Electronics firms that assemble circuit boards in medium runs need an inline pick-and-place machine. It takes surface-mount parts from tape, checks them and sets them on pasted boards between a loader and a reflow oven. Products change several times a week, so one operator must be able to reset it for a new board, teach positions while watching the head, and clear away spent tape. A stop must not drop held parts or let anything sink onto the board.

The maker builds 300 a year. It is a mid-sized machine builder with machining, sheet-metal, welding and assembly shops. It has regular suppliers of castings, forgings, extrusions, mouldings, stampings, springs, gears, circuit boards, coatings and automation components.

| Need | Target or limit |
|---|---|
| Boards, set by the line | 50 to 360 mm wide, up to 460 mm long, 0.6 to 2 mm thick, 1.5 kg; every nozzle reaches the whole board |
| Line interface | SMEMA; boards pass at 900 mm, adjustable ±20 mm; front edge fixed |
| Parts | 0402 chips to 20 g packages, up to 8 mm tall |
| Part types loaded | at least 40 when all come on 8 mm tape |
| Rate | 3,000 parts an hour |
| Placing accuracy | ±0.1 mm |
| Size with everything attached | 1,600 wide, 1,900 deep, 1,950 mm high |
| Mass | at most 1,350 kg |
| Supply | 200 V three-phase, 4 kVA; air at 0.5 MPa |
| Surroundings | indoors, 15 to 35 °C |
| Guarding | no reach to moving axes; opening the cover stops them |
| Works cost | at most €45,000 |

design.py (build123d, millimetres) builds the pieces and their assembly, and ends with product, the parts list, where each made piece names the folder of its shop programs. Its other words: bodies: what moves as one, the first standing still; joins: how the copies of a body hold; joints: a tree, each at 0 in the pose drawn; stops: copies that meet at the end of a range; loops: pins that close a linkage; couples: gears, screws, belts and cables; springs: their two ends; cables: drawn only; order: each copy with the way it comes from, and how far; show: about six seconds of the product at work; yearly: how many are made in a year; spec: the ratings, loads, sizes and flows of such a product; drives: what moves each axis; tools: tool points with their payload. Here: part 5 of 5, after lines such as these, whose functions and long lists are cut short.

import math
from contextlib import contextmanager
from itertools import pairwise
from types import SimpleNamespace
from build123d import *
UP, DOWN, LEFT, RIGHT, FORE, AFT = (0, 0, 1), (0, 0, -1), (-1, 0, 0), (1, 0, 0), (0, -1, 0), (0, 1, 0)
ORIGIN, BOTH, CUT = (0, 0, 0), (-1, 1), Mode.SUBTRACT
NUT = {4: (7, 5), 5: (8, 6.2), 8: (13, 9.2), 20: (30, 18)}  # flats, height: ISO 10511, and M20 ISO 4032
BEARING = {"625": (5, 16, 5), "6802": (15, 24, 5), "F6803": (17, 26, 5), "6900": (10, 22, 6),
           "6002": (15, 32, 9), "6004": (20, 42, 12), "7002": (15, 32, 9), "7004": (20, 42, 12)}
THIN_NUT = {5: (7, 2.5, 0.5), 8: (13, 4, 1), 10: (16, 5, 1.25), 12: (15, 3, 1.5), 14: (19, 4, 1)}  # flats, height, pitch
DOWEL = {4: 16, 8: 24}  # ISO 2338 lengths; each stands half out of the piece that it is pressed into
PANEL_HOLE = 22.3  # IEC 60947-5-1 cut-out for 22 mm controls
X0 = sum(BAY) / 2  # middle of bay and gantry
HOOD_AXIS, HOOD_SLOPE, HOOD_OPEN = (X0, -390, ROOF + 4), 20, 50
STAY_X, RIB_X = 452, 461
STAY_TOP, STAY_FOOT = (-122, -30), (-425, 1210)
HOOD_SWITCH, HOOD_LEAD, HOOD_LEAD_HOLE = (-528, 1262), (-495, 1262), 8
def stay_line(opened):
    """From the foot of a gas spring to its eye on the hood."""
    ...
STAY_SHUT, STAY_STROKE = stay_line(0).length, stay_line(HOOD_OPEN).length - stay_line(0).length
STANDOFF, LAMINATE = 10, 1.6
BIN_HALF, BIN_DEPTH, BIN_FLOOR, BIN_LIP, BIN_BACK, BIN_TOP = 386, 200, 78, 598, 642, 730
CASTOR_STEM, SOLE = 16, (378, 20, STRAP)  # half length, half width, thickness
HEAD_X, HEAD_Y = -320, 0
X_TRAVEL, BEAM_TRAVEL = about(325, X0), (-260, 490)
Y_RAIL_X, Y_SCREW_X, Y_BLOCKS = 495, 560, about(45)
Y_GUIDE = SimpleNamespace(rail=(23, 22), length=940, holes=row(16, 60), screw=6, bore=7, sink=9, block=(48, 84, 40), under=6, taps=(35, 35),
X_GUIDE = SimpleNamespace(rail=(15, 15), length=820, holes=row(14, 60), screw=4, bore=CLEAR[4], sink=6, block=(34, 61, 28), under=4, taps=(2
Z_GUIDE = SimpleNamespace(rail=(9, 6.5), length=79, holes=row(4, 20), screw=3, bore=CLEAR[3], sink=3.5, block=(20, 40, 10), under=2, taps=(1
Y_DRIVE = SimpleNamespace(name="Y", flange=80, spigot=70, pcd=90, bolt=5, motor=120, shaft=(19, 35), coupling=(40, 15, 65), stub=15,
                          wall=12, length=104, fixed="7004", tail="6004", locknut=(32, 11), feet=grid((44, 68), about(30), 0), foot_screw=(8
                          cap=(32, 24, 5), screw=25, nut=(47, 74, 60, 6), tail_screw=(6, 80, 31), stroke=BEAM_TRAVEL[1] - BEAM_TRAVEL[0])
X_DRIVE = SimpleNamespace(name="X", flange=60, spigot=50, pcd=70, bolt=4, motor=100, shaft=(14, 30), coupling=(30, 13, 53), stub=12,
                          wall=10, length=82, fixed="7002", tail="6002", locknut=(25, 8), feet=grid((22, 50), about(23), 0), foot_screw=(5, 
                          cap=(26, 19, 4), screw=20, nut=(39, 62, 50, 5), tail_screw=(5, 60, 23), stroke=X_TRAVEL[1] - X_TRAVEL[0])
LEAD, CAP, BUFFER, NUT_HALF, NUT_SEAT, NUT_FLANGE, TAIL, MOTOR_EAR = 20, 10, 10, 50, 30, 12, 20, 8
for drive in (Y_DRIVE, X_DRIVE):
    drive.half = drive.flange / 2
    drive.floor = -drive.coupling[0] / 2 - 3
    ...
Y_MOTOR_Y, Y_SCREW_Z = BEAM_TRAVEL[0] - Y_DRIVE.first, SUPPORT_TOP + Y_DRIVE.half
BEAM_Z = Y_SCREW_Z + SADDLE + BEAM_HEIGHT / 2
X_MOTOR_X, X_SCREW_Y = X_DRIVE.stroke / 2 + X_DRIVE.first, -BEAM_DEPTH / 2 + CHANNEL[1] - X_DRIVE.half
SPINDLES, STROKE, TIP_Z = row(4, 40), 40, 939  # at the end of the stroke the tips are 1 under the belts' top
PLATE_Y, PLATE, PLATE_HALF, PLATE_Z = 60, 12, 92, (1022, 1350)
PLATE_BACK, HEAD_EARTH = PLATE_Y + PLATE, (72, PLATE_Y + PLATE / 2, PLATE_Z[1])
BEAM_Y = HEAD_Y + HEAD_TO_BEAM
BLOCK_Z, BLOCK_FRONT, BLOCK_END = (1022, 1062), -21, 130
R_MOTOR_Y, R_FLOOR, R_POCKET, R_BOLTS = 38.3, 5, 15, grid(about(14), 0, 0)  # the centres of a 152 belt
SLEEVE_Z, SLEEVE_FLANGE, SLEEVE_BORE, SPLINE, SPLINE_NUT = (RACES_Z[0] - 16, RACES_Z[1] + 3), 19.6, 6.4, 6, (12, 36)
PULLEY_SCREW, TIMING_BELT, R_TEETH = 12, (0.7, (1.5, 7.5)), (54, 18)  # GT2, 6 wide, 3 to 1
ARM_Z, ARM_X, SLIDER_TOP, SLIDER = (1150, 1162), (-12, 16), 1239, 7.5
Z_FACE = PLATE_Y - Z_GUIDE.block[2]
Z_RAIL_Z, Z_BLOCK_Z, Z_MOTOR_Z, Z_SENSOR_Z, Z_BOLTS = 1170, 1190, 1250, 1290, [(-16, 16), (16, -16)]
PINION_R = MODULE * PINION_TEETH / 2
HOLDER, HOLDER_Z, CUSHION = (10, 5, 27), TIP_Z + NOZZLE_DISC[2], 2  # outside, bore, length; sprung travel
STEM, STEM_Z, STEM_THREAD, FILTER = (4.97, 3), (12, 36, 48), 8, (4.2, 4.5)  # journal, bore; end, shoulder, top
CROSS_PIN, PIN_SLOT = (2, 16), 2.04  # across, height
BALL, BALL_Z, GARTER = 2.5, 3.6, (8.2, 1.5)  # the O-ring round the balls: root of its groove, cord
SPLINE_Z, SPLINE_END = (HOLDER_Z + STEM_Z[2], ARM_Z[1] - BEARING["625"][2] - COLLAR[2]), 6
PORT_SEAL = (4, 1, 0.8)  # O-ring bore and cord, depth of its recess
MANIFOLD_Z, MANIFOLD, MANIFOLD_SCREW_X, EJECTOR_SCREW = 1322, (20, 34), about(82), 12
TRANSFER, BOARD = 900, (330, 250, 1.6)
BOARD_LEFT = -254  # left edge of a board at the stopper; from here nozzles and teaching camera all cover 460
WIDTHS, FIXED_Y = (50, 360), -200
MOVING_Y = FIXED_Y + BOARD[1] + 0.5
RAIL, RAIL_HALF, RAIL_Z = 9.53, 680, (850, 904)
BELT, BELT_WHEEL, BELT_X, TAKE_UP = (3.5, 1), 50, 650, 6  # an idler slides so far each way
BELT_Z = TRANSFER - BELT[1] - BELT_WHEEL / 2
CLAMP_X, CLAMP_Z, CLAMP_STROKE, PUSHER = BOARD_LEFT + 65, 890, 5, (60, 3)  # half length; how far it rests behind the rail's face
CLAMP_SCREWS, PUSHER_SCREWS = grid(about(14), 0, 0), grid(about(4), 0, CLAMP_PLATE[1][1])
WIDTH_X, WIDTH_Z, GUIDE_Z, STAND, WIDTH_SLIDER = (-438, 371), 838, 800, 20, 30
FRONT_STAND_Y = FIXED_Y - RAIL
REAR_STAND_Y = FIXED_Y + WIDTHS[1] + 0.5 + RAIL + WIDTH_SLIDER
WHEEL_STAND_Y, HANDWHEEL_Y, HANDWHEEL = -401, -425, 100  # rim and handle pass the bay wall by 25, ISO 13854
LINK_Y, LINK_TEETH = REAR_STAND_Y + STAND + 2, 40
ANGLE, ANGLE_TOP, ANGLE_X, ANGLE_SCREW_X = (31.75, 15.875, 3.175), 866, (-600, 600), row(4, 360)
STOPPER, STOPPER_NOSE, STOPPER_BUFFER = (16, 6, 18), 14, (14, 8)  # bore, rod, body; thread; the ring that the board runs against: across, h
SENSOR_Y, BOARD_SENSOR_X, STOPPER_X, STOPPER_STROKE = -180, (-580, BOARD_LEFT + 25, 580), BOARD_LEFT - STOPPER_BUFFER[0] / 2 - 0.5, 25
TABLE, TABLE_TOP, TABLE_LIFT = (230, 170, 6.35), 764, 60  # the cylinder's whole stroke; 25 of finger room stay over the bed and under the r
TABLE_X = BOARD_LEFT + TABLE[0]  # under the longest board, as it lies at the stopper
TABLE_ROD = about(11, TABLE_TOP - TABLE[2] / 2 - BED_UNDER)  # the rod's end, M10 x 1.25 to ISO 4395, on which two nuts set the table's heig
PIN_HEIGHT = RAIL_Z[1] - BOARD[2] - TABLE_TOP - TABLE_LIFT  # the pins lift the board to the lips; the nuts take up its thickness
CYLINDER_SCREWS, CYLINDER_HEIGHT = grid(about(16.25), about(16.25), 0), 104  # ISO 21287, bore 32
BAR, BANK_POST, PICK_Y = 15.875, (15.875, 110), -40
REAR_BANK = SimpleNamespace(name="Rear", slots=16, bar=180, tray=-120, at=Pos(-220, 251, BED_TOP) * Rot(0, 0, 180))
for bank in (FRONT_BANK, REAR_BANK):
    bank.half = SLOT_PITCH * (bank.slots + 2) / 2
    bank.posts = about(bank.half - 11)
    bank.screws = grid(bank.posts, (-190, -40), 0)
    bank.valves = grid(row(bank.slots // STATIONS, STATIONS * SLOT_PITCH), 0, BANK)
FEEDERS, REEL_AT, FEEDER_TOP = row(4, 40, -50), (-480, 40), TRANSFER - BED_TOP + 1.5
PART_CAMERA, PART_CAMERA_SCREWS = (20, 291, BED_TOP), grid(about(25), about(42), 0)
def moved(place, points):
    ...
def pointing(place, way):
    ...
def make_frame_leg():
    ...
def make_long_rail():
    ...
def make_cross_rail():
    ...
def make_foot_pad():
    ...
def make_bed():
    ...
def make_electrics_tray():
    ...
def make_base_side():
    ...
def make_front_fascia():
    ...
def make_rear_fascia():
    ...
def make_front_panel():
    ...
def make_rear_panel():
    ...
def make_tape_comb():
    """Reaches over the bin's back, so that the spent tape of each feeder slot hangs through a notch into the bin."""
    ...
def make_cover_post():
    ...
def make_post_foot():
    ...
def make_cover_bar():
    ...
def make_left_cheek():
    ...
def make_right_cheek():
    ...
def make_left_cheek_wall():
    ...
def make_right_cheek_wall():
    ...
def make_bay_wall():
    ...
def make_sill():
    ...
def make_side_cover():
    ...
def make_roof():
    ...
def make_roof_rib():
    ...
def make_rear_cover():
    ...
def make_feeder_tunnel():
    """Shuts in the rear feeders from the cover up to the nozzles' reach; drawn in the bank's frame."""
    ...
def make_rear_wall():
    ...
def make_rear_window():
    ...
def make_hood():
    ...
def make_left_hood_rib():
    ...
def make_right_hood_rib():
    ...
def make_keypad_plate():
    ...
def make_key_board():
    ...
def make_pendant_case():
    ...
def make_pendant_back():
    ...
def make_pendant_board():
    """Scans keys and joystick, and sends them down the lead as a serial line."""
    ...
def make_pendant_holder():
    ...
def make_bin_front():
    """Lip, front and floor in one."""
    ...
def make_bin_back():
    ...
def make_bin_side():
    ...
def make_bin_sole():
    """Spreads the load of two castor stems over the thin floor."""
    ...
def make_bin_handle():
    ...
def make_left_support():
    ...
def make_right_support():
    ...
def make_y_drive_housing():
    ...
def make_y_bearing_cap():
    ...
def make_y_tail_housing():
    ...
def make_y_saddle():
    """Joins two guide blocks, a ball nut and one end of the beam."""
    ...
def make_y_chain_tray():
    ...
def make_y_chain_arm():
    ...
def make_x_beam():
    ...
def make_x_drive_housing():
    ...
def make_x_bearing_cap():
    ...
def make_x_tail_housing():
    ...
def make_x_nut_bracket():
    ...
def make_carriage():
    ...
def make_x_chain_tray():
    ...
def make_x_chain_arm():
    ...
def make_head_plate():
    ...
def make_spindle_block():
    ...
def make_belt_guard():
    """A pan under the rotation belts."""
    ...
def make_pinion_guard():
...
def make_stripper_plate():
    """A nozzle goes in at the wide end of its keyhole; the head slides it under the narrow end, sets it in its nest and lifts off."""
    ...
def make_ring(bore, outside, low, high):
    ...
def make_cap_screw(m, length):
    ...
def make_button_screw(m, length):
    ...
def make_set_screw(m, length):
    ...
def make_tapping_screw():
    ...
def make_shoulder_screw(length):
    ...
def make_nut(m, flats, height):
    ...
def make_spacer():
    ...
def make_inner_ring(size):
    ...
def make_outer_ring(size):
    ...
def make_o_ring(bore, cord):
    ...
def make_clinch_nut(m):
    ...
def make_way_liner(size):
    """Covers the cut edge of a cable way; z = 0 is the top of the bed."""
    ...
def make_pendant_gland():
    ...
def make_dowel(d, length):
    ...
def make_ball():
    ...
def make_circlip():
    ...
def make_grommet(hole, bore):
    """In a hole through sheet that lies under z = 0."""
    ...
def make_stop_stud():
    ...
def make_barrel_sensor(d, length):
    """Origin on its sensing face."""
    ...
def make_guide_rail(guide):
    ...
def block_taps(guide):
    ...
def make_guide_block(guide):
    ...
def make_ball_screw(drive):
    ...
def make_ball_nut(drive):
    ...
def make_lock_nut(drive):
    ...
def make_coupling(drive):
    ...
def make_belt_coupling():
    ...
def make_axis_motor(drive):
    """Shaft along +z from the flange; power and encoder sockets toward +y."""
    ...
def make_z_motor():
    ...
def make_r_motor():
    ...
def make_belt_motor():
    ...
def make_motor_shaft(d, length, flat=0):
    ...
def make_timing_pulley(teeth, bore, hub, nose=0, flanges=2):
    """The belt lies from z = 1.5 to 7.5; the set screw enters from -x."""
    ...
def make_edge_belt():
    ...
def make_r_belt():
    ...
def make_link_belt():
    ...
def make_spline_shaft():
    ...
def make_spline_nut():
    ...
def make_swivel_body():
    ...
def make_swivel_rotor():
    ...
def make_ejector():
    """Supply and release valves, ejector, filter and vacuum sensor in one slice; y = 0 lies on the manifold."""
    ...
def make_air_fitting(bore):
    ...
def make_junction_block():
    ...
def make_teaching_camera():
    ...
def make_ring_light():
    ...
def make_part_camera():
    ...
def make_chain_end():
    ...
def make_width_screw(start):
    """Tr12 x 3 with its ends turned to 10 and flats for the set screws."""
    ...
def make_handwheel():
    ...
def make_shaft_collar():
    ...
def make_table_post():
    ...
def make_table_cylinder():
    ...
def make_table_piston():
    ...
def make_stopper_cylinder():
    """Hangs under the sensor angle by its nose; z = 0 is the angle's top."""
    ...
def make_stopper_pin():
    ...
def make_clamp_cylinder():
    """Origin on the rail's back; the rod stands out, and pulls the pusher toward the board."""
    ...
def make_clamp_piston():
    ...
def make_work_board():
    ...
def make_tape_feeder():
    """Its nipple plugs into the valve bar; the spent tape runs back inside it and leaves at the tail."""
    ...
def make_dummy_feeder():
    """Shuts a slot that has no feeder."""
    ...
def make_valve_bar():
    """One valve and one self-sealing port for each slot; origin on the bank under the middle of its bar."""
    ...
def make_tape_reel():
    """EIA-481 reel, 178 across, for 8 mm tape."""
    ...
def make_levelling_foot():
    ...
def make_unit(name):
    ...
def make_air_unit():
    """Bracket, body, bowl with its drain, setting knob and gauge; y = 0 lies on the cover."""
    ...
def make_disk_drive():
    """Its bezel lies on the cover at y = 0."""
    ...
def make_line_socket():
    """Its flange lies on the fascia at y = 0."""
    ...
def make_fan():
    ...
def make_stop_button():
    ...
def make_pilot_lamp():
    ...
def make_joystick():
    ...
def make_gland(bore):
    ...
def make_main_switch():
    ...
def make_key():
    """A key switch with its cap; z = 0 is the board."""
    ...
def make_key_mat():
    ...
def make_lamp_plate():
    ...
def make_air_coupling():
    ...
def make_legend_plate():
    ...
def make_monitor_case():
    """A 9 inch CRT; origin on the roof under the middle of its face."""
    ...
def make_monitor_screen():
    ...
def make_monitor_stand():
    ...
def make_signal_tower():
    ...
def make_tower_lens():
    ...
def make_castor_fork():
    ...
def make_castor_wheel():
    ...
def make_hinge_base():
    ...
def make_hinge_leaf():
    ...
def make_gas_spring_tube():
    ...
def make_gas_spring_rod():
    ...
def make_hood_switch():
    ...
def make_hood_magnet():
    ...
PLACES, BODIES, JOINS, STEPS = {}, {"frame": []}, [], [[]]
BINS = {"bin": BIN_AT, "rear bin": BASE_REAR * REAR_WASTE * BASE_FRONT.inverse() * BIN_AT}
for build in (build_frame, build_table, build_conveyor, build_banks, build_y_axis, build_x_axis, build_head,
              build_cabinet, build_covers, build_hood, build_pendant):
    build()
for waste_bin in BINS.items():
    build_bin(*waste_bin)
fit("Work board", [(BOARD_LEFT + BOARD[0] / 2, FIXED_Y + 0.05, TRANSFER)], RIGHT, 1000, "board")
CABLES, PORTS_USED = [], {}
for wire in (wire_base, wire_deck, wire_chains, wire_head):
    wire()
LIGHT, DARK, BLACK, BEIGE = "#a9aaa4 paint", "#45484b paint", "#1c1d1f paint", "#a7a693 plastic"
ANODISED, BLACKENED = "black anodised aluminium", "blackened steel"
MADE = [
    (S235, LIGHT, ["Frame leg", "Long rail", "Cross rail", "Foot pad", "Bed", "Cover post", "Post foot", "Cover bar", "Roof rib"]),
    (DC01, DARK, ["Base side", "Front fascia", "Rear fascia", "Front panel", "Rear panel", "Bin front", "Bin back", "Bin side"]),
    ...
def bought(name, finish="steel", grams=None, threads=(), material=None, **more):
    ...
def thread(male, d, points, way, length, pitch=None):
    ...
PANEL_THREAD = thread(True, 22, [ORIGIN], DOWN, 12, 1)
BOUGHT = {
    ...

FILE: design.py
    "Spindle pulley": bought("timing pulley GT2 54 teeth, bore 17", "aluminium", 22, thread(False, 3, [(-8.5, 0, PULLEY_SCREW)], LEFT, 4.5)),
    "Motor pulley": bought("timing pulley GT2 18 teeth, bore 5, one flange", "aluminium", 4, thread(False, 3, [(-2.5, 0, PULLEY_SCREW)], LEFT, 4)),
    "Link pulley": bought("timing pulley GT2 40 teeth, bore 10", "aluminium", 14, thread(False, 3, [(-5, 0, PULLEY_SCREW)], LEFT, 5)),
    "R belt": bought("timing belt 152-2GT-6", "black rubber", material="rubber"),
    "Link belt": bought("timing belt 1700-2GT-6", "black rubber", material="rubber"),
    "Edge belt": bought("antistatic elastic flat belt 3.5 x 1 x 2630, endless, fitted 5 % stretched", "#2f7d5b rubber", material="rubber"),
    "Spline shaft": bought("hollow ball spline 6 mm", grams=34, threads=thread(True, 5, [(0, 0, SPLINE_Z[0] - SPLINE_END), (0, 0, ARM_Z[1])], UP, SPLINE_END)),
    "Spline nut": bought("hollow ball spline 6 mm", grams=22),
    "Swivel body": bought("sealed rotary vacuum joint M5, 4 mm tube", "aluminium", 8),
    "Swivel rotor": bought("sealed rotary vacuum joint M5, 4 mm tube", grams=3, threads=thread(False, 5, [ORIGIN], UP, 7)),
    "Shaft filter": bought("porous felt filter plug 4.2 x 4.5", "white plastic", material="felt"),
    "Ejector": bought("vacuum ejector with two 24 V 0.35 W pilot valves, release limited to 0.03 MPa, filter and vacuum sensor", "#d8d6cc plastic", 45),
    "Air fitting": bought("push-in air fitting M10 x 1, 6 mm tube", "brass", 12, thread(True, 10, [ORIGIN], DOWN, 7, 1)),
    "Air plug": bought("blanking plug M10 x 1", "brass", 9, thread(True, 10, [ORIGIN], DOWN, 7, 1)),
    "Junction block": bought("servo junction box with keyed sockets, 8 axes", "black plastic", 60),
    "Teaching camera": bought("CCD camera 12 V 2 W with lens", BLACK, 110, thread(True, 14, [(0, 0, BLOCK_Z[0])], DOWN, 6, 0.5)),
    "Ring light": bought("red LED ring light 24 V 1 W", "#e0203a plastic", 25, thread(False, 14, [ORIGIN], DOWN, 8, 0.5)),
    "Part camera": bought("CCD camera unit 12 V 5 W with half mirror and LED light", BLACK, 900),
    "Chain end": bought("end link of cable chain 50 x 19, R 60", "black plastic", 35),
    "Left width screw": bought("lead screw Tr12 x 3 with bronze nut", grams=520),
    "Right width screw": bought("lead screw Tr12 x 3 with bronze nut", grams=380),
    "Width nut": bought("lead screw Tr12 x 3 with bronze nut", "bronze", 70),
    "Guide shaft": bought("hardened ground shaft 12 h6", grams=400),
    "Linear bush": bought("linear ball bush LM12UU", grams=42),
    "Shaft collar": bought("clamp collar 12 x 28 x 11", BLACKENED, 40),
    "Handwheel": bought("spoked handwheel 100 with handle, bore 10", "black plastic", 130, thread(False, 5, [(0, 5, 8)], AFT, 8)),
    "Table post": bought("hardened ground shaft 12 h6 x 150, one end tapped M5", grams=115, threads=thread(False, 5, [ORIGIN], DOWN, 12)),
    "Table cylinder": bought("compact air cylinder, bore 32, stroke 60, cushioned ends", "aluminium", 330, thread(False, 6, CYLINDER_SCREWS, DOWN, 16)),
    "Table piston": bought("compact air cylinder, bore 32, stroke 60, cushioned ends", grams=200, threads=thread(True, 10, [(0, 0, TABLE_ROD[1])], DOWN, TABLE_ROD[1] - TABLE_ROD[0], THIN_NUT[10][2])),
    "Clamp cylinder": bought("guided miniature air cylinder, bore 10, stroke 5", "aluminium", 28),
    "Clamp piston": bought("guided miniature air cylinder, bore 10, stroke 5", grams=14, threads=thread(False, 3, PUSHER_SCREWS, DOWN, 4.7)),
    "Stopper cylinder": bought("pen air cylinder, bore 16, stroke 25, spring return", "stainless steel", 55, thread(True, STOPPER_NOSE, [(0, 0, 6)], DOWN, 8, 1)),
    "Stopper pin": bought("pen air cylinder, bore 16, stroke 25, spring return", grams=19),
    "Stopper buffer": bought("urethane buffer ring 6 x 14 x 8, 80 Shore A", "#b8862d rubber", material="rubber"),
    "Work board": bought("printed board being filled, 330 x 250", "#1f7a45 plastic", 240, prop=True),
    "Tape feeder": bought("air-driven 8 mm tape feeder with toggle clamp", "stainless steel", 900),
    "Dummy feeder": bought("dummy feeder with toggle clamp", "black plastic", 250),
    "Valve bar": bought("valve manifold, sixteen solenoid valves 24 V 0.35 W, serial input", "black plastic", 750),
    "Tape reel": bought("178 mm reel of 8 mm component tape", "white plastic", 120, prop=True),
    "Transformer": bought("three-phase transformer 200 V 4 kVA", "grey paint", 38000),
    "Line filter": bought("three-phase line filter 20 A", "zinc steel", 1200),
    "Breaker": bought("three-pole circuit breaker 15 A", "white plastic", 400),
    "Contactor": bought("four-pole contactor 20 A with mirror contact, coil 24 V", "grey plastic", 450),
    "Drive fuses": bought("finger-safe fuse holders with fuses: nine of 10 A, four of 4 A", "white plastic", 800),
    "Supply fuses": bought("finger-safe fuse holders with fuses: two of 4 A, four of 1 A", "white plastic", 380),
    "Safety relay": bought("two-channel safety relay 24 V", "yellow plastic", 250),
    "Power supply": bought("power supply 200 V to 24 V 10 A, 12 V 2 A and 5 V 20 A, fused", "zinc steel", 2200),
    "Servo amplifier": bought("servo amplifier 200 V 750 W, 14 A peak, with dynamic brake", "grey plastic", 1800),
    "Head amplifier": bought("four-axis servo amplifier 200 V 4 x 50 W, 3 A peak", "grey plastic", 2000),
    "Card rack": bought("controller rack 5 V with processor, motion, vision and input-output cards", "aluminium", 11000),
    "Disk drive": bought("disk and diskette unit 5 V", BEIGE, 1000),
    "Stepper driver": bought("stepper driver 24 V 2 A", "black plastic", 220),
    "Air unit": bought("air filter and regulator 0.45 MPa with lockable shut-off valve, gauge and drain", "aluminium", 700),
    "Dump valve": bought("soft-start dump valve 24 V 2 W, exhausts when off, with pressure switch and outlet block", "aluminium", 600),
    "Air coupling": bought("self-sealing bulkhead air coupling, 6 mm tube", BLACKENED, 45, PANEL_THREAD),
    "Line socket": bought("flange socket CPC 17-14 for the SMEMA line signals, 24 V", "black plastic", 15),
    "Lamp plate": bought("legend plate for three 22 mm lamps", "#34363a plastic", 6),
    "Valve island": bought("island of three solenoid valves 24 V 1 W with throttles and serial link", "#d8d6cc plastic", 550),
    "Fan": bought("fan 120 x 25, 24 V 4 W", "black plastic", 180),
    "Stop button": bought("emergency stop switch 22 mm, two break contacts", "#c0281e plastic", 45, PANEL_THREAD),
    "Green lamp": bought("pilot lamp 22 mm 24 V, green", "#1c7a45 plastic", 18, PANEL_THREAD),
    "Red lamp": bought("pilot lamp 22 mm 24 V, red", "#c0281e plastic", 18, PANEL_THREAD),
    "Joystick": bought("joystick switch 22 mm", "black plastic", 40, PANEL_THREAD),
    "Main switch": bought("three-pole main switch 25 A", "#c0281e plastic", 150, PANEL_THREAD),
    "Mains gland": bought("cable gland with strain relief, 12 mm cord", "black plastic", 15, PANEL_THREAD),
    "Air inlet": bought("bulkhead air fitting, 8 mm tube", "brass", 50, PANEL_THREAD),
    "Key": bought("key switch 6 x 6 with 15 mm cap", "#ddd6a8 plastic", 2),
    "Start key": bought("key switch 6 x 6 with green 15 mm cap", "#a9c9b4 plastic", 2),
    "Halt key": bought("key switch 6 x 6 with red 15 mm cap", "#d9a19a plastic", 2),
    "Key mat": bought("self-adhesive membrane keypad, 30 keys", "#8fa3b5 plastic", 12),
    "Legend plate": bought("legend plate for a 22 mm control", "black plastic", 4),
    "Monitor case": bought("9 inch CRT monitor 200 V 30 W", BEIGE, 2600),
    "Monitor screen": bought("9 inch CRT monitor 200 V 30 W", "#22262b plastic", 2400),
    "Monitor stand": bought("9 inch CRT monitor 200 V 30 W", BEIGE, 300),
    "Signal tower": bought("three-tier signal tower 24 V 6 W", "#c9ccd0 plastic", 300, PANEL_THREAD),
    "Green lens": bought("three-tier signal tower 24 V 6 W", "#14935a plastic", 20),
    "Amber lens": bought("three-tier signal tower 24 V 6 W", "#d9741a plastic", 20),
    "Red lens": bought("three-tier signal tower 24 V 6 W", "#a81c36 plastic", 20),
    "Hinge base": bought("butt hinge 50 x 52", BLACKENED, 28),
    "Hinge leaf": bought("butt hinge 50 x 52", BLACKENED, 24),
    # The hood's weight asks 9 to 13 N of each gas spring.
    "Gas spring tube": bought("friction gas spring 4/12, 10 N push, 30 N friction", BLACK, 45),
    "Gas spring rod": bought("friction gas spring 4/12, 10 N push, 30 N friction", "chrome", 20),
    "Hood switch": bought("coded guard switch, two channels, 24 V, on within 8 mm", "black plastic", 25),
    "Hood magnet": bought("coded magnet 13 x 26 x 5", "black plastic", 6),
    "Castor fork": bought("swivel castor 50 with M8 stem", "zinc steel", 110, thread(True, 8, [(0, 0, BIN_FLOOR)], UP, CASTOR_STEM)),
    "Castor wheel": bought("swivel castor 50 with M8 stem", "black plastic", 45),
}
for axis, guide, size, grams in (("Y", Y_GUIDE, 25, (3100, 540)), ("X", X_GUIDE, 15, (1230, 180)), ("Z", Z_GUIDE, 9, (28, 26))):
    BOUGHT[f"{axis} guide rail"] = bought(f"linear ball guide size {size}", grams=grams[0])
    BOUGHT[f"{axis} guide block"] = bought(f"linear ball guide size {size}", grams=grams[1], threads=thread(False, guide.tap, block_taps(guide), DOWN, guide.deep))

for drive, rating, grams in ((Y_DRIVE, "750 W 2.4 N m", 2300), (X_DRIVE, "400 W 1.3 N m", 1200)):
    journal, _, ring = BEARING[drive.fixed]
    screw_name, motor_name = f"ball screw {drive.screw} x {LEAD} with wipers", f"AC servo motor 200 V {rating} with 2048-line encoder, {drive.flange} mm flange"
    BOUGHT |= {
        f"{drive.name} ball screw": bought(screw_name, threads=thread(True, journal, [(drive.length - 2 * ring, 0, 0)], LEFT, drive.length - 2 * ring - drive.coupling[2] - 2, 1)),
        f"{drive.name} ball nut": bought(screw_name),
        f"{drive.name} lock nut": bought(f"bearing lock nut M{journal} x 1", BLACKENED, threads=thread(False, journal, [ORIGIN], UP, drive.locknut[1], 1)),
        f"{drive.name} coupling": bought(f"disc clamp coupling {drive.shaft[0]} to {drive.stub}", "aluminium"),
        f"{drive.name} buffer": bought(f"urethane buffer ring for a {drive.screw} mm shaft", "#b8862d rubber", material="rubber"),
        f"{drive.name} motor": bought(motor_name, BLACK, grams),
        f"{drive.name} motor shaft": bought(motor_name),
    }


# ================================================================ Motion
def hinge(name, on, moves, at, axis, **more):
    return {"name": name, "type": "hinge", "on": on, "moves": moves, "at": tuple(at), "axis": tuple(axis), **more}


def slide(name, on, moves, at, axis, span, **more):
    return {**hinge(name, on, moves, at, axis, range=list(span), **more), "type": "slide"}


Y_RANGE, X_RANGE = [y - BEAM_Y for y in BEAM_TRAVEL], [x - HEAD_X for x in X_TRAVEL]
WIDTH_RANGE = [w - BOARD[1] for w in WIDTHS]
JOINTS = [
    slide("y", "frame", "beam", (X0, BEAM_Y, Y_SCREW_Z), AFT, Y_RANGE),
    slide("x", "beam", "carriage", (HEAD_X, BEAM_Y + X_SCREW_Y, BEAM_Z), RIGHT, X_RANGE),
    hinge("left y screw", "frame", "left y screw", (X0 - Y_SCREW_X, 0, Y_SCREW_Z), AFT),
    hinge("right y screw", "frame", "right y screw", (X0 + Y_SCREW_X, 0, Y_SCREW_Z), AFT),
    hinge("x screw", "beam", "x screw", (X0, BEAM_Y + X_SCREW_Y, BEAM_Z), RIGHT),
    slide("width", "frame", "moving rail", (X0, MOVING_Y, GUIDE_Z), AFT, WIDTH_RANGE, holds_by=["Left width screw-1", "Width nut-1"]),
    hinge("handwheel", "frame", "left width screw", (WIDTH_X[0], FRONT_STAND_Y, WIDTH_Z), AFT),
    hinge("right width screw", "frame", "right width screw", (WIDTH_X[1], FRONT_STAND_Y, WIDTH_Z), AFT),
    hinge("transport", "frame", "belt shaft", (BELT_X, FIXED_Y, BELT_Z), AFT),
    slide("sliding pulley", "belt shaft", "sliding pulley", (BELT_X, MOVING_Y, BELT_Z), AFT, WIDTH_RANGE),
    hinge("fixed idler", "frame", "fixed idler", (-BELT_X, FIXED_Y + 3, BELT_Z), AFT),
    hinge("moving idler", "moving rail", "moving idler", (-BELT_X, MOVING_Y - 3, BELT_Z), AFT),
    slide("table", "frame", "table", (TABLE_X, 0, TABLE_TOP), UP, (0, TABLE_LIFT)),
    slide("clamp", "moving rail", "pusher", (CLAMP_X, MOVING_Y + RAIL, CLAMP_Z), FORE, (0, CLAMP_STROKE)),
    *[slide(name, "frame", name, at.position, pointing(at, FORE), (0, 400), loose=True) for name, at in BINS.items()],  # they roll any way on their castors
    slide("stopper", "frame", "stopper", (STOPPER_X, SENSOR_Y, ANGLE_TOP), UP, (-STOPPER_STROKE, 0)),
    slide("board", "frame", "board", (BOARD_LEFT + BOARD[0] / 2, FIXED_Y, TRANSFER), LEFT, (0, 600), loose=True, after={"stopper": -STOPPER_STROKE}),  # the belts carry it
    hinge("hood", "frame", "hood", HOOD_AXIS, LEFT, range=[0, HOOD_OPEN], holds_by=["Gas spring tube-1", "Gas spring rod-1"]),
]
STOPS = [
    ("y", Y_RANGE[0], "Y ball nut-1", "Y buffer-1"), ("y", Y_RANGE[1], "Y ball nut-1", "Y buffer-2"),
    ("x", X_RANGE[1], "X ball nut-1", "X buffer-1"), ("x", X_RANGE[0], "X ball nut-1", "X buffer-2"),
    ("width", WIDTH_RANGE[0], "Width slider-1", "Shaft collar-1"), ("width", WIDTH_RANGE[1], "Width slider-1", "Conveyor stand-3"),
    *[("table", at, "Table piston-1", "Table cylinder-1") for at in (0, TABLE_LIFT)],
    *[("clamp", at, "Clamp piston-1", "Clamp cylinder-1") for at in (0, CLAMP_STROKE)],
    *[("stopper", at, "Stopper pin-1", "Stopper cylinder-1") for at in (-STOPPER_STROKE, 0)],
    *[("hood", at, "Left hood rib-1", "Stop stud-9") for at in (0, HOOD_OPEN)],
]
COUPLES = [
    {"follows": "left y screw", "drive": "y", "ratio": -360 / LEAD, "between": ["Y ball screw-1", "Y ball nut-1"], "unit": True},
    {"follows": "right y screw", "drive": "y", "ratio": -360 / LEAD, "between": ["Y ball screw-2", "Y ball nut-2"], "unit": True},
    {"follows": "x screw", "drive": "x", "ratio": -360 / LEAD, "between": ["X ball screw-1", "X ball nut-1"], "unit": True},
    {"follows": "handwheel", "drive": "width", "ratio": -360 / 3, "between": ["Left width screw-1", "Width nut-1"], "unit": True},
    {"follows": "right width screw", "drive": "handwheel", "between": ["Link pulley-2", "Link pulley-1"], "belt": "Link belt-1"},
    {"follows": "fixed idler", "drive": "transport", "between": ["Belt idler-1", "Belt pulley-1"], "belt": "Edge belt-1"},
    {"follows": "moving idler", "drive": "transport", "between": ["Belt idler-2", "Belt pulley-2"], "belt": "Edge belt-2"},
]
LOOPS = [{"between": ["sliding pulley", "moving rail"], "at": (BELT_X, MOVING_Y, BELT_Z), "axis": AFT}]
# Thrust = 2 pi x torque x 0.9 / lead. Y has a motor on each side, run in step; one is listed, with its own rating
DRIVES = [
    {"joint": "y", "by": ["Y motor-1", "Y motor shaft-1"], "rated": 680, "peak": 2000, "speed": 1000},
    {"joint": "x", "by": ["X motor-1", "X motor shaft-1"], "rated": 360, "peak": 1080, "speed": 1000},
    {"joint": "transport", "by": ["Belt motor-1", "Belt motor shaft-1"], "rated": 0.3, "peak": 0.4, "speed": 900},
    {"joint": "table", "by": ["Table cylinder-1", "Table piston-1"], "rated": 350, "peak": 360, "speed": 120},
    {"joint": "stopper", "by": ["Stopper cylinder-1", "Stopper pin-1"], "rated": 75, "peak": 83, "speed": 100},
    {"joint": "clamp", "by": ["Clamp cylinder-1", "Clamp piston-1"], "rated": 24, "peak": 26, "speed": 50},
]
SPRINGS, TOOLS = [], []
for n, x in enumerate(SPINDLES, 1):
    x, y = HEAD_X + x, HEAD_Y
    JOINTS += [
        slide(f"z{n}", "carriage", f"lift {n}", (x, y + Z_FACE, Z_BLOCK_Z), UP, (-STROKE, 0)),
        hinge(f"r{n}", "carriage", f"sleeve {n}", (x, y, BLOCK_Z[0]), UP, range=[-180, 180]),
        slide(f"spline {n}", f"sleeve {n}", f"spindle {n}", (x, y, BLOCK_Z[0]), UP, (-STROKE, 0)),
        slide(f"cushion {n}", f"spindle {n}", f"holder {n}", (x, y, HOLDER_Z + CROSS_PIN[1]), UP, (0, CUSHION)),
        hinge(f"z rotor {n}", "carriage", f"z rotor {n}", (x, y + PLATE_BACK, Z_MOTOR_Z), AFT),
        hinge(f"r rotor {n}", "carriage", f"r rotor {n}", (x, y + R_MOTOR_Y, BLOCK_Z[0]), UP),
    ]
    LOOPS.append({"between": [f"spindle {n}", f"lift {n}"], "at": (x, y, ARM_Z[1] - 2.5), "axis": UP})
    STOPS += [(f"z{n}", at, f"Z guide block-{n}", f"Stop stud-{2 * n - k}") for k, at in enumerate((0, -STROKE))]
    STOPS += [(f"cushion {n}", at, f"Cross pin-{n}", f"Holder stem-{n}") for at in (0, CUSHION)]
    COUPLES += [{"follows": f"z rotor {n}", "drive": f"z{n}", "ratio": -math.degrees(1 / PINION_R), "between": [f"Pinion-{n}", f"Rack-{n}"]},
                {"follows": f"r rotor {n}", "drive": f"r{n}", "between": [f"Motor pulley-{n}", f"Spindle pulley-{n}"], "belt": f"R belt-{n}"}]
    DRIVES += [{"joint": f"z{n}", "by": [f"Z motor-{n}", f"Z motor shaft-{n}"], "rated": 18, "peak": 54, "speed": 500},
               {"joint": f"r{n}", "by": [f"R motor-{n}", f"R motor shaft-{n}"], "rated": 0.28, "peak": 0.8, "speed": 720}]
    SPRINGS += [{"copy": f"Return spring-{n}", "from": [f"sleeve {n}", (x, y, SLEEVE_Z[1])], "to": [f"spindle {n}", (x, y, SPLINE_Z[1])]},
                {"copy": f"Cushion spring-{n}", "from": [f"holder {n}", (x, y, HOLDER_Z + HOLDER[2])], "to": [f"spindle {n}", (x, y, HOLDER_Z + STEM_Z[1])]}]
    TOOLS.append({"on": f"Nozzle holder-{n}", "at": (x, y, HOLDER_Z), "payload_kg": 0.02})  # the spindle's rating, which the cup nozzle uses in full
for n, side in enumerate(BOTH, 1):
    foot = Vector(X0 + side * STAY_X, *STAY_FOOT)
    JOINTS += [hinge(f"stay tube {n}", "frame", f"stay tube {n}", foot, RIGHT),
               slide(f"stay rod {n}", f"stay tube {n}", f"stay rod {n}", foot, stay_line(0).normalized(), (0, STAY_STROKE))]
    LOOPS.append({"between": [f"stay rod {n}", "hood"], "at": tuple(foot + stay_line(0)), "axis": RIGHT})


def over(x, y):
    """Joint values that bring the middle of the head over a point."""
    return {"x": x - HEAD_X, "y": y - HEAD_Y}


def spindles(axis, *values):
    return {f"{axis}{n}": v for n, v in enumerate(values * (len(SPINDLES) // len(values)), 1)}


PICK = moved(REAR_BANK.at, [(sum(FEEDERS) / len(FEEDERS), PICK_Y, 0)])[0]
DIP, FEED_TURN = TRANSFER + 2 - TIP_Z, 450
PINS_MEET = TRANSFER - TABLE_TOP - PIN_HEIGHT
CYCLE = [  # clamp the board, pick four parts, show them to the camera, turn them, set them down and send the board on
    ({**over(*PICK[:2]), "table": PINS_MEET, "clamp": PUSHER[1] + 0.45}, 0.8), (spindles("z", DIP), 0.3), (spindles("z", 0), 0.3),
    (over(PART_CAMERA[0] + 80, PART_CAMERA[1]), 0.7), ({**over(120, -150), **spindles("r", 90, -90, 180, -180)}, 0.9),
    ({"z1": DIP}, 0.25), ({"z1": 0}, 0.25), (over(0, -180), 0.3), ({"z2": DIP}, 0.25), ({"z2": 0}, 0.25),
    (over(-200, -150), 0.4), ({"z3": DIP, "z4": DIP}, 0.25), ({"z3": 0, "z4": 0}, 0.25),
    ({**over(-200, -380), **spindles("r", 0), "table": 0, "clamp": 0, "stopper": -STOPPER_STROKE}, 0.7),
    ({"transport": -FEED_TURN, "board": round(math.radians(FEED_TURN) * (BELT_WHEEL + BELT[1]) / 2)}, 0.8),
    ({"hood": HOOD_OPEN}, 0.7), ({"hood": 0}, 0.6),  # the parked head is inspected
]


def copies(piece, shape):
    return [at * shape for at in PLACES[piece]]


if __name__ == "__main__":
    assembly = Compound(children=[
        *copies("Bed", make_bed()),  # Bed
        *copies("Frame leg", make_frame_leg()),  # Frame leg
        *copies("Long rail", make_long_rail()),  # Long rail
        *copies("Cross rail", make_cross_rail()),  # Cross rail
        *copies("Foot pad", make_foot_pad()),  # Foot pad
        *copies("Electrics tray", make_electrics_tray()),  # Electrics tray
        *copies("Support table", make_support_table()),  # Support table
        *copies("Support pin", make_support_pin()),  # Support pin
        *copies("Conveyor stand", make_conveyor_stand()),  # Conveyor stand
        *copies("Fixed rail", make_fixed_rail()),  # Fixed rail
        *copies("Belt pulley", make_belt_pulley()),  # Belt pulley
        *copies("Belt idler", make_belt_idler()),  # Belt idler
        *copies("Belt ledge", make_belt_ledge()),  # Belt ledge
        *copies("Guide lip", make_guide_lip()),  # Guide lip
        *copies("Sensor angle", make_sensor_angle()),  # Sensor angle
        *copies("Moving rail", make_moving_rail()),  # Moving rail
        *copies("Edge pusher", make_edge_pusher()),  # Edge pusher
        *copies("Width slider", make_width_slider()),  # Width slider
        *copies("Belt motor bracket", make_belt_motor_bracket()),  # Belt motor bracket
        *copies("Jockey bracket", make_jockey_bracket()),  # Jockey bracket
        *copies("Hexagon shaft", make_hexagon_shaft()),  # Hexagon shaft
        *copies("Front bank", make_front_bank()),  # Front bank
        *copies("Bank post", make_bank_post()),  # Bank post
        *copies("Front bank bar", make_front_bank_bar()),  # Front bank bar
        *copies("Reject tray", make_reject_tray()),  # Reject tray
        *copies("Rear bank", make_rear_bank()),  # Rear bank
        *copies("Rear bank bar", make_rear_bank_bar()),  # Rear bank bar
        *copies("Nozzle changer", make_nozzle_changer()),  # Nozzle changer
        *copies("Cup nozzle", make_cup_nozzle()),  # Cup nozzle
        *copies("Stripper plate", make_stripper_plate()),  # Stripper plate
        *copies("Left support", make_left_support()),  # Left support
        *copies("Y saddle", make_y_saddle()),  # Y saddle
        *copies("Y drive housing", make_y_drive_housing()),  # Y drive housing
        *copies("Y bearing cap", make_y_bearing_cap()),  # Y bearing cap
        *copies("Y tail housing", make_y_tail_housing()),  # Y tail housing
        *copies("Right support", make_right_support()),  # Right support
        *copies("Y chain tray", make_y_chain_tray()),  # Y chain tray
        *copies("Y chain arm", make_y_chain_arm()),  # Y chain arm
        *copies("X beam", make_x_beam()),  # X beam
        *copies("X nut bracket", make_x_nut_bracket()),  # X nut bracket
        *copies("X drive housing", make_x_drive_housing()),  # X drive housing
        *copies("X bearing cap", make_x_bearing_cap()),  # X bearing cap
        *copies("X tail housing", make_x_tail_housing()),  # X tail housing
        *copies("X chain tray", make_x_chain_tray()),  # X chain tray
        *copies("Carriage", make_carriage()),  # Carriage
        *copies("Head plate", make_head_plate()),  # Head plate
        *copies("Spindle block", make_spindle_block()),  # Spindle block
        *copies("Sleeve", make_sleeve()),  # Sleeve
        *copies("Nozzle holder", make_nozzle_holder()),  # Nozzle holder
        *copies("Holder stem", make_holder_stem()),  # Holder stem
        *copies("Cushion spring", make_cushion_spring()),  # Cushion spring
        *copies("Return spring", make_return_spring()),  # Return spring
        *copies("Spring seat", make_spring_seat()),  # Spring seat
        *copies("Lift arm", make_lift_arm()),  # Lift arm
        *copies("Rack", make_rack()),  # Rack
        *copies("Pinion", make_pinion()),  # Pinion
        *copies("Manifold", make_manifold()),  # Manifold
        *copies("Head board", make_head_board()),  # Head board
        *copies("X chain arm", make_x_chain_arm()),  # X chain arm
        *copies("Pinion guard", make_pinion_guard()),  # Pinion guard
        *copies("Belt guard", make_belt_guard()),  # Belt guard
        *copies("Chip nozzle", make_chip_nozzle()),  # Chip nozzle
        *copies("Fine nozzle", make_fine_nozzle()),  # Fine nozzle
        *copies("Base side", make_base_side()),  # Base side
        *copies("Front fascia", make_front_fascia()),  # Front fascia
        *copies("Tape comb", make_tape_comb()),  # Tape comb
        *copies("Front panel", make_front_panel()),  # Front panel
        *copies("Rear fascia", make_rear_fascia()),  # Rear fascia
        *copies("Rear panel", make_rear_panel()),  # Rear panel
        *copies("Cover bar", make_cover_bar()),  # Cover bar
        *copies("Cover post", make_cover_post()),  # Cover post
        *copies("Post foot", make_post_foot()),  # Post foot
        *copies("Left cheek", make_left_cheek()),  # Left cheek
        *copies("Left cheek wall", make_left_cheek_wall()),  # Left cheek wall
        *copies("Bay wall", make_bay_wall()),  # Bay wall
        *copies("Right cheek", make_right_cheek()),  # Right cheek
        *copies("Right cheek wall", make_right_cheek_wall()),  # Right cheek wall
        *copies("Keypad plate", make_keypad_plate()),  # Keypad plate
        *copies("Key board", make_key_board()),  # Key board
        *copies("Rear cover", make_rear_cover()),  # Rear cover
        *copies("Rear wall", make_rear_wall()),  # Rear wall
        *copies("Feeder tunnel", make_feeder_tunnel()),  # Feeder tunnel
        *copies("Side cover", make_side_cover()),  # Side cover
        *copies("Sill", make_sill()),  # Sill
        *copies("Rear window", make_rear_window()),  # Rear window
        *copies("Roof", make_roof()),  # Roof
        *copies("Roof rib", make_roof_rib()),  # Roof rib
        *copies("Hood", make_hood()),  # Hood
        *copies("Left hood rib", make_left_hood_rib()),  # Left hood rib
        *copies("Right hood rib", make_right_hood_rib()),  # Right hood rib
        *copies("Pendant holder", make_pendant_holder()),  # Pendant holder
        *copies("Pendant case", make_pendant_case()),  # Pendant case
        *copies("Pendant back", make_pendant_back()),  # Pendant back
        *copies("Pendant board", make_pendant_board()),  # Pendant board
        *copies("Bin front", make_bin_front()),  # Bin front
        *copies("Bin back", make_bin_back()),  # Bin back
        *copies("Bin side", make_bin_side()),  # Bin side
        *copies("Bin handle", make_bin_handle()),  # Bin handle
        *copies("Bin sole", make_bin_sole()),  # Bin sole
        *copies("Levelling foot", make_levelling_foot()),  # Levelling foot
        *copies("Nut M20", make_nut(20, *NUT[20])),  # Nut M20
        *copies("Transformer", make_unit("Transformer")),  # Transformer
        *copies("Line filter", make_unit("Line filter")),  # Line filter
        *copies("Breaker", make_unit("Breaker")),  # Breaker
        *copies("Contactor", make_unit("Contactor")),  # Contactor
        *copies("Safety relay", make_unit("Safety relay")),  # Safety relay
        *copies("Power supply", make_unit("Power supply")),  # Power supply
        *copies("Servo amplifier", make_unit("Servo amplifier")),  # Servo amplifier
        *copies("Head amplifier", make_unit("Head amplifier")),  # Head amplifier
        *copies("Card rack", make_unit("Card rack")),  # Card rack
        *copies("Disk drive", make_disk_drive()),  # Disk drive
        *copies("Stepper driver", make_unit("Stepper driver")),  # Stepper driver
        *copies("Air unit", make_air_unit()),  # Air unit
        *copies("Dump valve", make_unit("Dump valve")),  # Dump valve
        *copies("Drive fuses", make_unit("Drive fuses")),  # Drive fuses
        *copies("Supply fuses", make_unit("Supply fuses")),  # Supply fuses
        *copies("Valve island", make_unit("Valve island")),  # Valve island
        *copies("Large way liner", make_way_liner("Large")),  # Large way liner
        *copies("Small way liner", make_way_liner("Small")),  # Small way liner
        *copies("Linear bush", make_ring(12.03, 20.97, 0, 30)),  # Linear bush
        *copies("Table cylinder", make_table_cylinder()),  # Table cylinder
        *copies("Table piston", make_table_piston()),  # Table piston
        *copies("Thin nut M10", make_nut(10, *THIN_NUT[10][:2])),  # Thin nut M10
        *copies("Table post", make_table_post()),  # Table post
        *copies("Shaft collar", make_shaft_collar()),  # Shaft collar
        *copies("Bearing 6900 inner", make_inner_ring("6900")),  # Bearing 6900 inner
        *copies("Bearing 6900 outer", make_outer_ring("6900")),  # Bearing 6900 outer
        *copies("Bearing 6802 inner", make_inner_ring("6802")),  # Bearing 6802 inner
        *copies("Bearing 6802 outer", make_outer_ring("6802")),  # Bearing 6802 outer
        *copies("Circlip", make_circlip()),  # Circlip
        *copies("Shim ring", make_ring(5.1, 8, 0, 1)),  # Shim ring
        *copies("Bearing 625 outer", make_outer_ring("625")),  # Bearing 625 outer
        *copies("Bearing 625 inner", make_inner_ring("625")),  # Bearing 625 inner
        *copies("Edge belt", make_edge_belt()),  # Edge belt
        *copies("Board sensor", make_barrel_sensor(5, 25)),  # Board sensor
        *copies("Thin nut M5", make_nut(5, *THIN_NUT[5][:2])),  # Thin nut M5
        *copies("Stopper cylinder", make_stopper_cylinder()),  # Stopper cylinder
        *copies("Stopper pin", make_stopper_pin()),  # Stopper pin
        *copies("Thin nut M14", make_nut(14, *THIN_NUT[14][:2])),  # Thin nut M14
        *copies("Stopper buffer", make_ring(STOPPER[1] + 0.05, STOPPER_BUFFER[0], -STOPPER_BUFFER[1], 0)),  # Stopper buffer
        *copies("Nut M5", make_nut(5, *NUT[5])),  # Nut M5
        *copies("Clamp cylinder", make_clamp_cylinder()),  # Clamp cylinder
        *copies("Clamp piston", make_clamp_piston()),  # Clamp piston
        *copies("Width nut", make_ring(12.1, 21.97, 0, WIDTH_SLIDER)),  # Width nut
        *copies("Left width screw", make_width_screw(HANDWHEEL_Y - 24)),  # Left width screw
        *copies("Guide shaft", make_ring(0, 11.98, 0, REAR_STAND_Y - FRONT_STAND_Y + 2 * STAND)),  # Guide shaft
        *copies("Right width screw", make_width_screw(FRONT_STAND_Y - 8)),  # Right width screw
        *copies("Handwheel", make_handwheel()),  # Handwheel
        *copies("Link pulley", make_timing_pulley(LINK_TEETH, 10, 20)),  # Link pulley
        *copies("Link belt", make_link_belt()),  # Link belt
        *copies("Belt motor shaft", make_motor_shaft(5, 20, 0.5)),  # Belt motor shaft
        *copies("Belt motor", make_belt_motor()),  # Belt motor
        *copies("Belt coupling", make_belt_coupling()),  # Belt coupling
        *copies("Part camera", make_part_camera()),  # Part camera
        *copies("Detent ring", make_o_ring(*GARTER)),  # Detent ring
        *copies("Detent ball", make_ball()),  # Detent ball
        *copies("Cross pin", make_dowel(CROSS_PIN[0], HOLDER[0])),  # Cross pin
        *copies("Y guide rail", make_guide_rail(Y_GUIDE)),  # Y guide rail
        *copies("Y guide block", make_guide_block(Y_GUIDE)),  # Y guide block
        *copies("Y ball screw", make_ball_screw(Y_DRIVE)),  # Y ball screw
        *copies("Y ball nut", make_ball_nut(Y_DRIVE)),  # Y ball nut
        *copies("Bearing 7004 inner", make_inner_ring("7004")),  # Bearing 7004 inner
        *copies("Bearing 7004 outer", make_outer_ring("7004")),  # Bearing 7004 outer
        *copies("Y buffer", make_ring(Y_DRIVE.screw + 3, Y_DRIVE.nut[0] - 1, 0, BUFFER)),  # Y buffer
        *copies("Y lock nut", make_lock_nut(Y_DRIVE)),  # Y lock nut
        *copies("Y coupling", make_coupling(Y_DRIVE)),  # Y coupling
        *copies("Bearing 6004 inner", make_inner_ring("6004")),  # Bearing 6004 inner
        *copies("Bearing 6004 outer", make_outer_ring("6004")),  # Bearing 6004 outer
        *copies("Y motor shaft", make_motor_shaft(*Y_DRIVE.shaft)),  # Y motor shaft
        *copies("Y motor", make_axis_motor(Y_DRIVE)),  # Y motor
        *copies("Axis sensor", make_barrel_sensor(8, 35)),  # Axis sensor
        *copies("Thin nut M8", make_nut(8, *THIN_NUT[8][:2])),  # Thin nut M8
        *copies("Chain end", make_chain_end()),  # Chain end
        *copies("X guide rail", make_guide_rail(X_GUIDE)),  # X guide rail
        *copies("X guide block", make_guide_block(X_GUIDE)),  # X guide block
        *copies("X ball screw", make_ball_screw(X_DRIVE)),  # X ball screw
        *copies("X ball nut", make_ball_nut(X_DRIVE)),  # X ball nut
        *copies("Bearing 7002 inner", make_inner_ring("7002")),  # Bearing 7002 inner
        *copies("Bearing 7002 outer", make_outer_ring("7002")),  # Bearing 7002 outer
        *copies("X buffer", make_ring(X_DRIVE.screw + 3, X_DRIVE.nut[0] - 1, 0, BUFFER)),  # X buffer
        *copies("X lock nut", make_lock_nut(X_DRIVE)),  # X lock nut
        *copies("X coupling", make_coupling(X_DRIVE)),  # X coupling
        *copies("Bearing 6002 inner", make_inner_ring("6002")),  # Bearing 6002 inner
        *copies("Bearing 6002 outer", make_outer_ring("6002")),  # Bearing 6002 outer
        *copies("Clinch nut M4", make_clinch_nut(4)),  # Clinch nut M4
        *copies("X motor shaft", make_motor_shaft(*X_DRIVE.shaft)),  # X motor shaft
        *copies("X motor", make_axis_motor(X_DRIVE)),  # X motor
        *copies("Dowel 4", make_dowel(4, DOWEL[4])),  # Dowel 4
        *copies("Dowel 8", make_dowel(8, DOWEL[8])),  # Dowel 8
        *copies("Z guide rail", make_guide_rail(Z_GUIDE)),  # Z guide rail
        *copies("Z guide block", make_guide_block(Z_GUIDE)),  # Z guide block
        *copies("Stop stud", make_stop_stud()),  # Stop stud
        *copies("Bearing F6803 inner", make_inner_ring("F6803")),  # Bearing F6803 inner
        *copies("Bearing F6803 outer", make_outer_ring("F6803")),  # Bearing F6803 outer
        *copies("R motor", make_r_motor()),  # R motor
        *copies("R motor shaft", make_motor_shaft(5, 20, 0.5)),  # R motor shaft
        *copies("Motor pulley", make_timing_pulley(R_TEETH[1], 5, 13, flanges=1)),  # Motor pulley
        *copies("Spindle pulley", make_timing_pulley(R_TEETH[0], 17, 26, SLEEVE_FLANGE)),  # Spindle pulley
        *copies("Spline nut", make_spline_nut()),  # Spline nut
        *copies("Spline shaft", make_spline_shaft()),  # Spline shaft
        *copies("R belt", make_r_belt()),  # R belt
        *copies("Head sensor", make_barrel_sensor(5, 25)),  # Head sensor
        *copies("Teaching camera", make_teaching_camera()),  # Teaching camera
        *copies("Ring light", make_ring_light()),  # Ring light
        *copies("Swivel body", make_swivel_body()),  # Swivel body
        *copies("Swivel rotor", make_swivel_rotor()),  # Swivel rotor
        *copies("Z motor", make_z_motor()),  # Z motor
        *copies("Z motor shaft", make_motor_shaft(8, 24, 0.5)),  # Z motor shaft
        *copies("Port seal", make_o_ring(*PORT_SEAL[:2])),  # Port seal
        *copies("Ejector", make_ejector()),  # Ejector
        *copies("Air fitting", make_air_fitting(6)),  # Air fitting
        *copies("Air plug", make_air_fitting(0)),  # Air plug
        *copies("Board spacer", make_spacer()),  # Board spacer
        *copies("Junction block", make_junction_block()),  # Junction block
        *copies("Shaft filter", make_ring(0, FILTER[0], 0, FILTER[1])),  # Shaft filter
        *copies("Green lamp", make_pilot_lamp()),  # Green lamp
        *copies("Panel nut", make_nut(22, 26, 4)),  # Panel nut
        *copies("Red lamp", make_pilot_lamp()),  # Red lamp
        *copies("Earth stud", make_ring(0, 4, 0, 10)),  # Earth stud
        *copies("Nut M4", make_nut(4, *NUT[4])),  # Nut M4
        *copies("Main switch", make_main_switch()),  # Main switch
        *copies("Mains gland", make_gland(12)),  # Mains gland
        *copies("Air inlet", make_gland(8)),  # Air inlet
        *copies("Fan", make_fan()),  # Fan
        *copies("Clinch nut M3", make_clinch_nut(3)),  # Clinch nut M3
        *copies("Standoff", make_ring(3, 4.2, 0, STANDOFF)),  # Standoff
        *copies("Stop button", make_stop_button()),  # Stop button
        *copies("Key", make_key()),  # Key
        *copies("Start key", make_key()),  # Start key
        *copies("Halt key", make_key()),  # Halt key
        *copies("Small grommet", make_grommet(HOOD_LEAD_HOLE, 4.5)),  # Small grommet
        *copies("Hood switch", make_hood_switch()),  # Hood switch
        *copies("Green lens", make_tower_lens()),  # Green lens
        *copies("Amber lens", make_tower_lens()),  # Amber lens
        *copies("Red lens", make_tower_lens()),  # Red lens
        *copies("Signal tower", make_signal_tower()),  # Signal tower
        *copies("Tape feeder", make_tape_feeder()),  # Tape feeder
        *copies("Dummy feeder", make_dummy_feeder()),  # Dummy feeder
        *copies("Valve bar", make_valve_bar()),  # Valve bar
        *copies("Tape reel", make_tape_reel()),  # Tape reel
        *copies("Large grommet", make_grommet(PANEL_HOLE, 16)),  # Large grommet
        *copies("Monitor stand", make_monitor_stand()),  # Monitor stand
        *copies("Monitor case", make_monitor_case()),  # Monitor case
        *copies("Monitor screen", make_monitor_screen()),  # Monitor screen
        *copies("Hood magnet", make_hood_magnet()),  # Hood magnet
        *copies("Hinge leaf", make_hinge_leaf()),  # Hinge leaf
        *copies("Hinge base", make_hinge_base()),  # Hinge base
        *copies("Gas spring tube", make_gas_spring_tube()),  # Gas spring tube
        *copies("Gas spring rod", make_gas_spring_rod()),  # Gas spring rod
        *copies("Long shoulder screw", make_shoulder_screw(20)),  # Long shoulder screw
        *copies("Short shoulder screw", make_shoulder_screw(14)),  # Short shoulder screw
        *copies("Key mat", make_key_mat()),  # Key mat
        *copies("Legend plate", make_legend_plate()),  # Legend plate
        *copies("Joystick", make_joystick()),  # Joystick
        *copies("Pendant gland", make_pendant_gland()),  # Pendant gland
        *copies("Thin nut M12", make_nut(12, *THIN_NUT[12][:2])),  # Thin nut M12
        *copies("Lamp plate", make_lamp_plate()),  # Lamp plate
        *copies("Line socket", make_line_socket()),  # Line socket
        *copies("Air coupling", make_air_coupling()),  # Air coupling
        *copies("Tapping screw", make_tapping_screw()),  # Tapping screw
        *copies("Castor fork", make_castor_fork()),  # Castor fork

        *copies("Castor wheel", make_castor_wheel()),  # Castor wheel
        *copies("Nut M8", make_nut(8, *NUT[8])),  # Nut M8
        *copies("Work board", make_work_board()),  # Work board
        *copies("Button screw M4x8", make_button_screw(4, 8)),  # Button screw M4x8
        *copies("Cap screw M6x12", make_cap_screw(6, 12)),  # Cap screw M6x12
        *copies("Cap screw M5x12", make_cap_screw(5, 12)),  # Cap screw M5x12
        *copies("Cap screw M6x45", make_cap_screw(6, 45)),  # Cap screw M6x45
        *copies("Button screw M5x16", make_button_screw(5, 16)),  # Button screw M5x16
        *copies("Cap screw M6x25", make_cap_screw(6, 25)),  # Cap screw M6x25
        *copies("Cap screw M5x16", make_cap_screw(5, 16)),  # Cap screw M5x16
        *copies("Cap screw M3x12", make_cap_screw(3, 12)),  # Cap screw M3x12
        *copies("Button screw M3x6", make_button_screw(3, 6)),  # Button screw M3x6
        *copies("Cap screw M4x12", make_cap_screw(4, 12)),  # Cap screw M4x12
        *copies("Cap screw M5x25", make_cap_screw(5, 25)),  # Cap screw M5x25
        *copies("Cap screw M3x30", make_cap_screw(3, 30)),  # Cap screw M3x30
        *copies("Set screw M5x12", make_set_screw(5, 12)),  # Set screw M5x12
        *copies("Set screw M5x8", make_set_screw(5, 8)),  # Set screw M5x8
        *copies("Set screw M3x4", make_set_screw(3, 4)),  # Set screw M3x4
        *copies("Cap screw M3x8", make_cap_screw(3, 8)),  # Cap screw M3x8
        *copies("Set screw M3x8", make_set_screw(3, 8)),  # Set screw M3x8
        *copies("Set screw M6x25", make_set_screw(6, 25)),  # Set screw M6x25
        *copies("Cap screw M10x40", make_cap_screw(10, 40)),  # Cap screw M10x40
        *copies("Cap screw M8x30", make_cap_screw(8, 30)),  # Cap screw M8x30
        *copies("Cap screw M6x80", make_cap_screw(6, 80)),  # Cap screw M6x80
        *copies("Cap screw M6x30", make_cap_screw(6, 30)),  # Cap screw M6x30
        *copies("Button screw M4x6", make_button_screw(4, 6)),  # Button screw M4x6
        *copies("Cap screw M4x16", make_cap_screw(4, 16)),  # Cap screw M4x16
        *copies("Cap screw M5x20", make_cap_screw(5, 20)),  # Cap screw M5x20
        *copies("Cap screw M5x60", make_cap_screw(5, 60)),  # Cap screw M5x60
        *copies("Cap screw M8x35", make_cap_screw(8, 35)),  # Cap screw M8x35
        *copies("Cap screw M3x10", make_cap_screw(3, 10)),  # Cap screw M3x10
        *copies("Cap screw M4x30", make_cap_screw(4, 30)),  # Cap screw M4x30
        *copies("Button screw M4x35", make_button_screw(4, 35)),  # Button screw M4x35
        *copies("Cap screw M6x16", make_cap_screw(6, 16)),  # Cap screw M6x16
        *copies("Cap screw M3x16", make_cap_screw(3, 16)),  # Cap screw M3x16
        *copies("Button screw M4x10", make_button_screw(4, 10)),  # Button screw M4x10
        *copies("Button screw M4x12", make_button_screw(4, 12)),  # Button screw M4x12
    ])

product = {
    "name": "Inline gantry SMT pick-and-place machine",
    "yearly": 300,
    "pieces": {**{name: {"folder": name.lower().replace(" ", "_"), "material": material, "finish": finish} for material, finish, names in MADE for name in names}, **BOUGHT},
    "bodies": BODIES,
    "joins": JOINS,
    "joints": JOINTS,
    "stops": [{"joint": joint, "at": at, "between": pair} for joint, at, *pair in STOPS],
    "loops": LOOPS,
    "couples": COUPLES,
    "springs": SPRINGS,
    "drives": DRIVES,
    "tools": TOOLS,
    # 200 V, three-phase, 12 A: cord, main switch, breaker, filter, transformer; the earth core has a screw of its own on the tray.
    #   The transformer's star point, bed, beam, head, rear fascia and roof have earth leads; the other covers are bonded through their screws,
    #   whose seats are masked from the coat. Through the supply fuses: power supply (4 A) and each monitor (1 A).
    #   Through both contactors and the drive fuses to the amplifiers: one each (10 A) for left Y, right Y (4 A, 14 peak) and X (2.6 A, 8 peak), each
    #   with a power and an encoder cable; two four-axis ones (4 A) for Z and R (1 A, 3 peak), each with a trunk of power and encoder cores to the
    #   head's junction block, and a lead from there to each motor. No axis has a brake.
    # 24 V, 10 A, power supply: safety relay (contactor coils, dump valve), fans, and through the rack's input-output cards the pressure switch,
    #   lamps, tower, key board, both line sockets, six axis sensors, three board sensors and the head board (eight valves, four vacuum sensors,
    #   eight home sensors, ring light), each on a cable of its own.
    # Switched 24 V, 3 A, through the fourth poles of both contactors: stepper driver (belt motor, 1.5 A), valve island, and from there, with
    #   the serial line, the three valve bars (one valve for each of the 48 feeder slots).
    # 12 V, 2 A, power supply: both cameras, in their video cables from the vision card. 5 V, 20 A: card rack, disk drive and pendant board.
    # The three stop buttons and the hood switch lie in two channels on the safety relay, which drops both contactors and the dump valve: all
    #   fourteen drives and the feeders lose their power. The pendant's button gets there through the rack's backplane. The front bay is open under the hood.
    # Air, 0.45 MPa: air unit, inlet, dump valve, then valve island (table, stopper, edge clamp) and valve bars. The sill's coupling and the head
    #   manifold (ejectors, one hose to each spindle) are tapped before the dump valve's seat, so that a stop drops no parts.
    "cables": CABLES,
    "order": STEPS[0],
    "show": [{"move": move, "seconds": seconds} for move, seconds in CYCLE],
    "spec": {"grams": 1100000, "volts": 200, "watts": 4000,
             "flows": [{"of": "air", "bar": 4.5, "bore": 2, "in": (HEAD_X + PLATE_HALF + 11, HEAD_Y + PLATE_Y - MANIFOLD[0] / 2, MANIFOLD_Z),
                        "out": (HEAD_X + SPINDLES[0], HEAD_Y, MANIFOLD_Z - 7)}]},
}
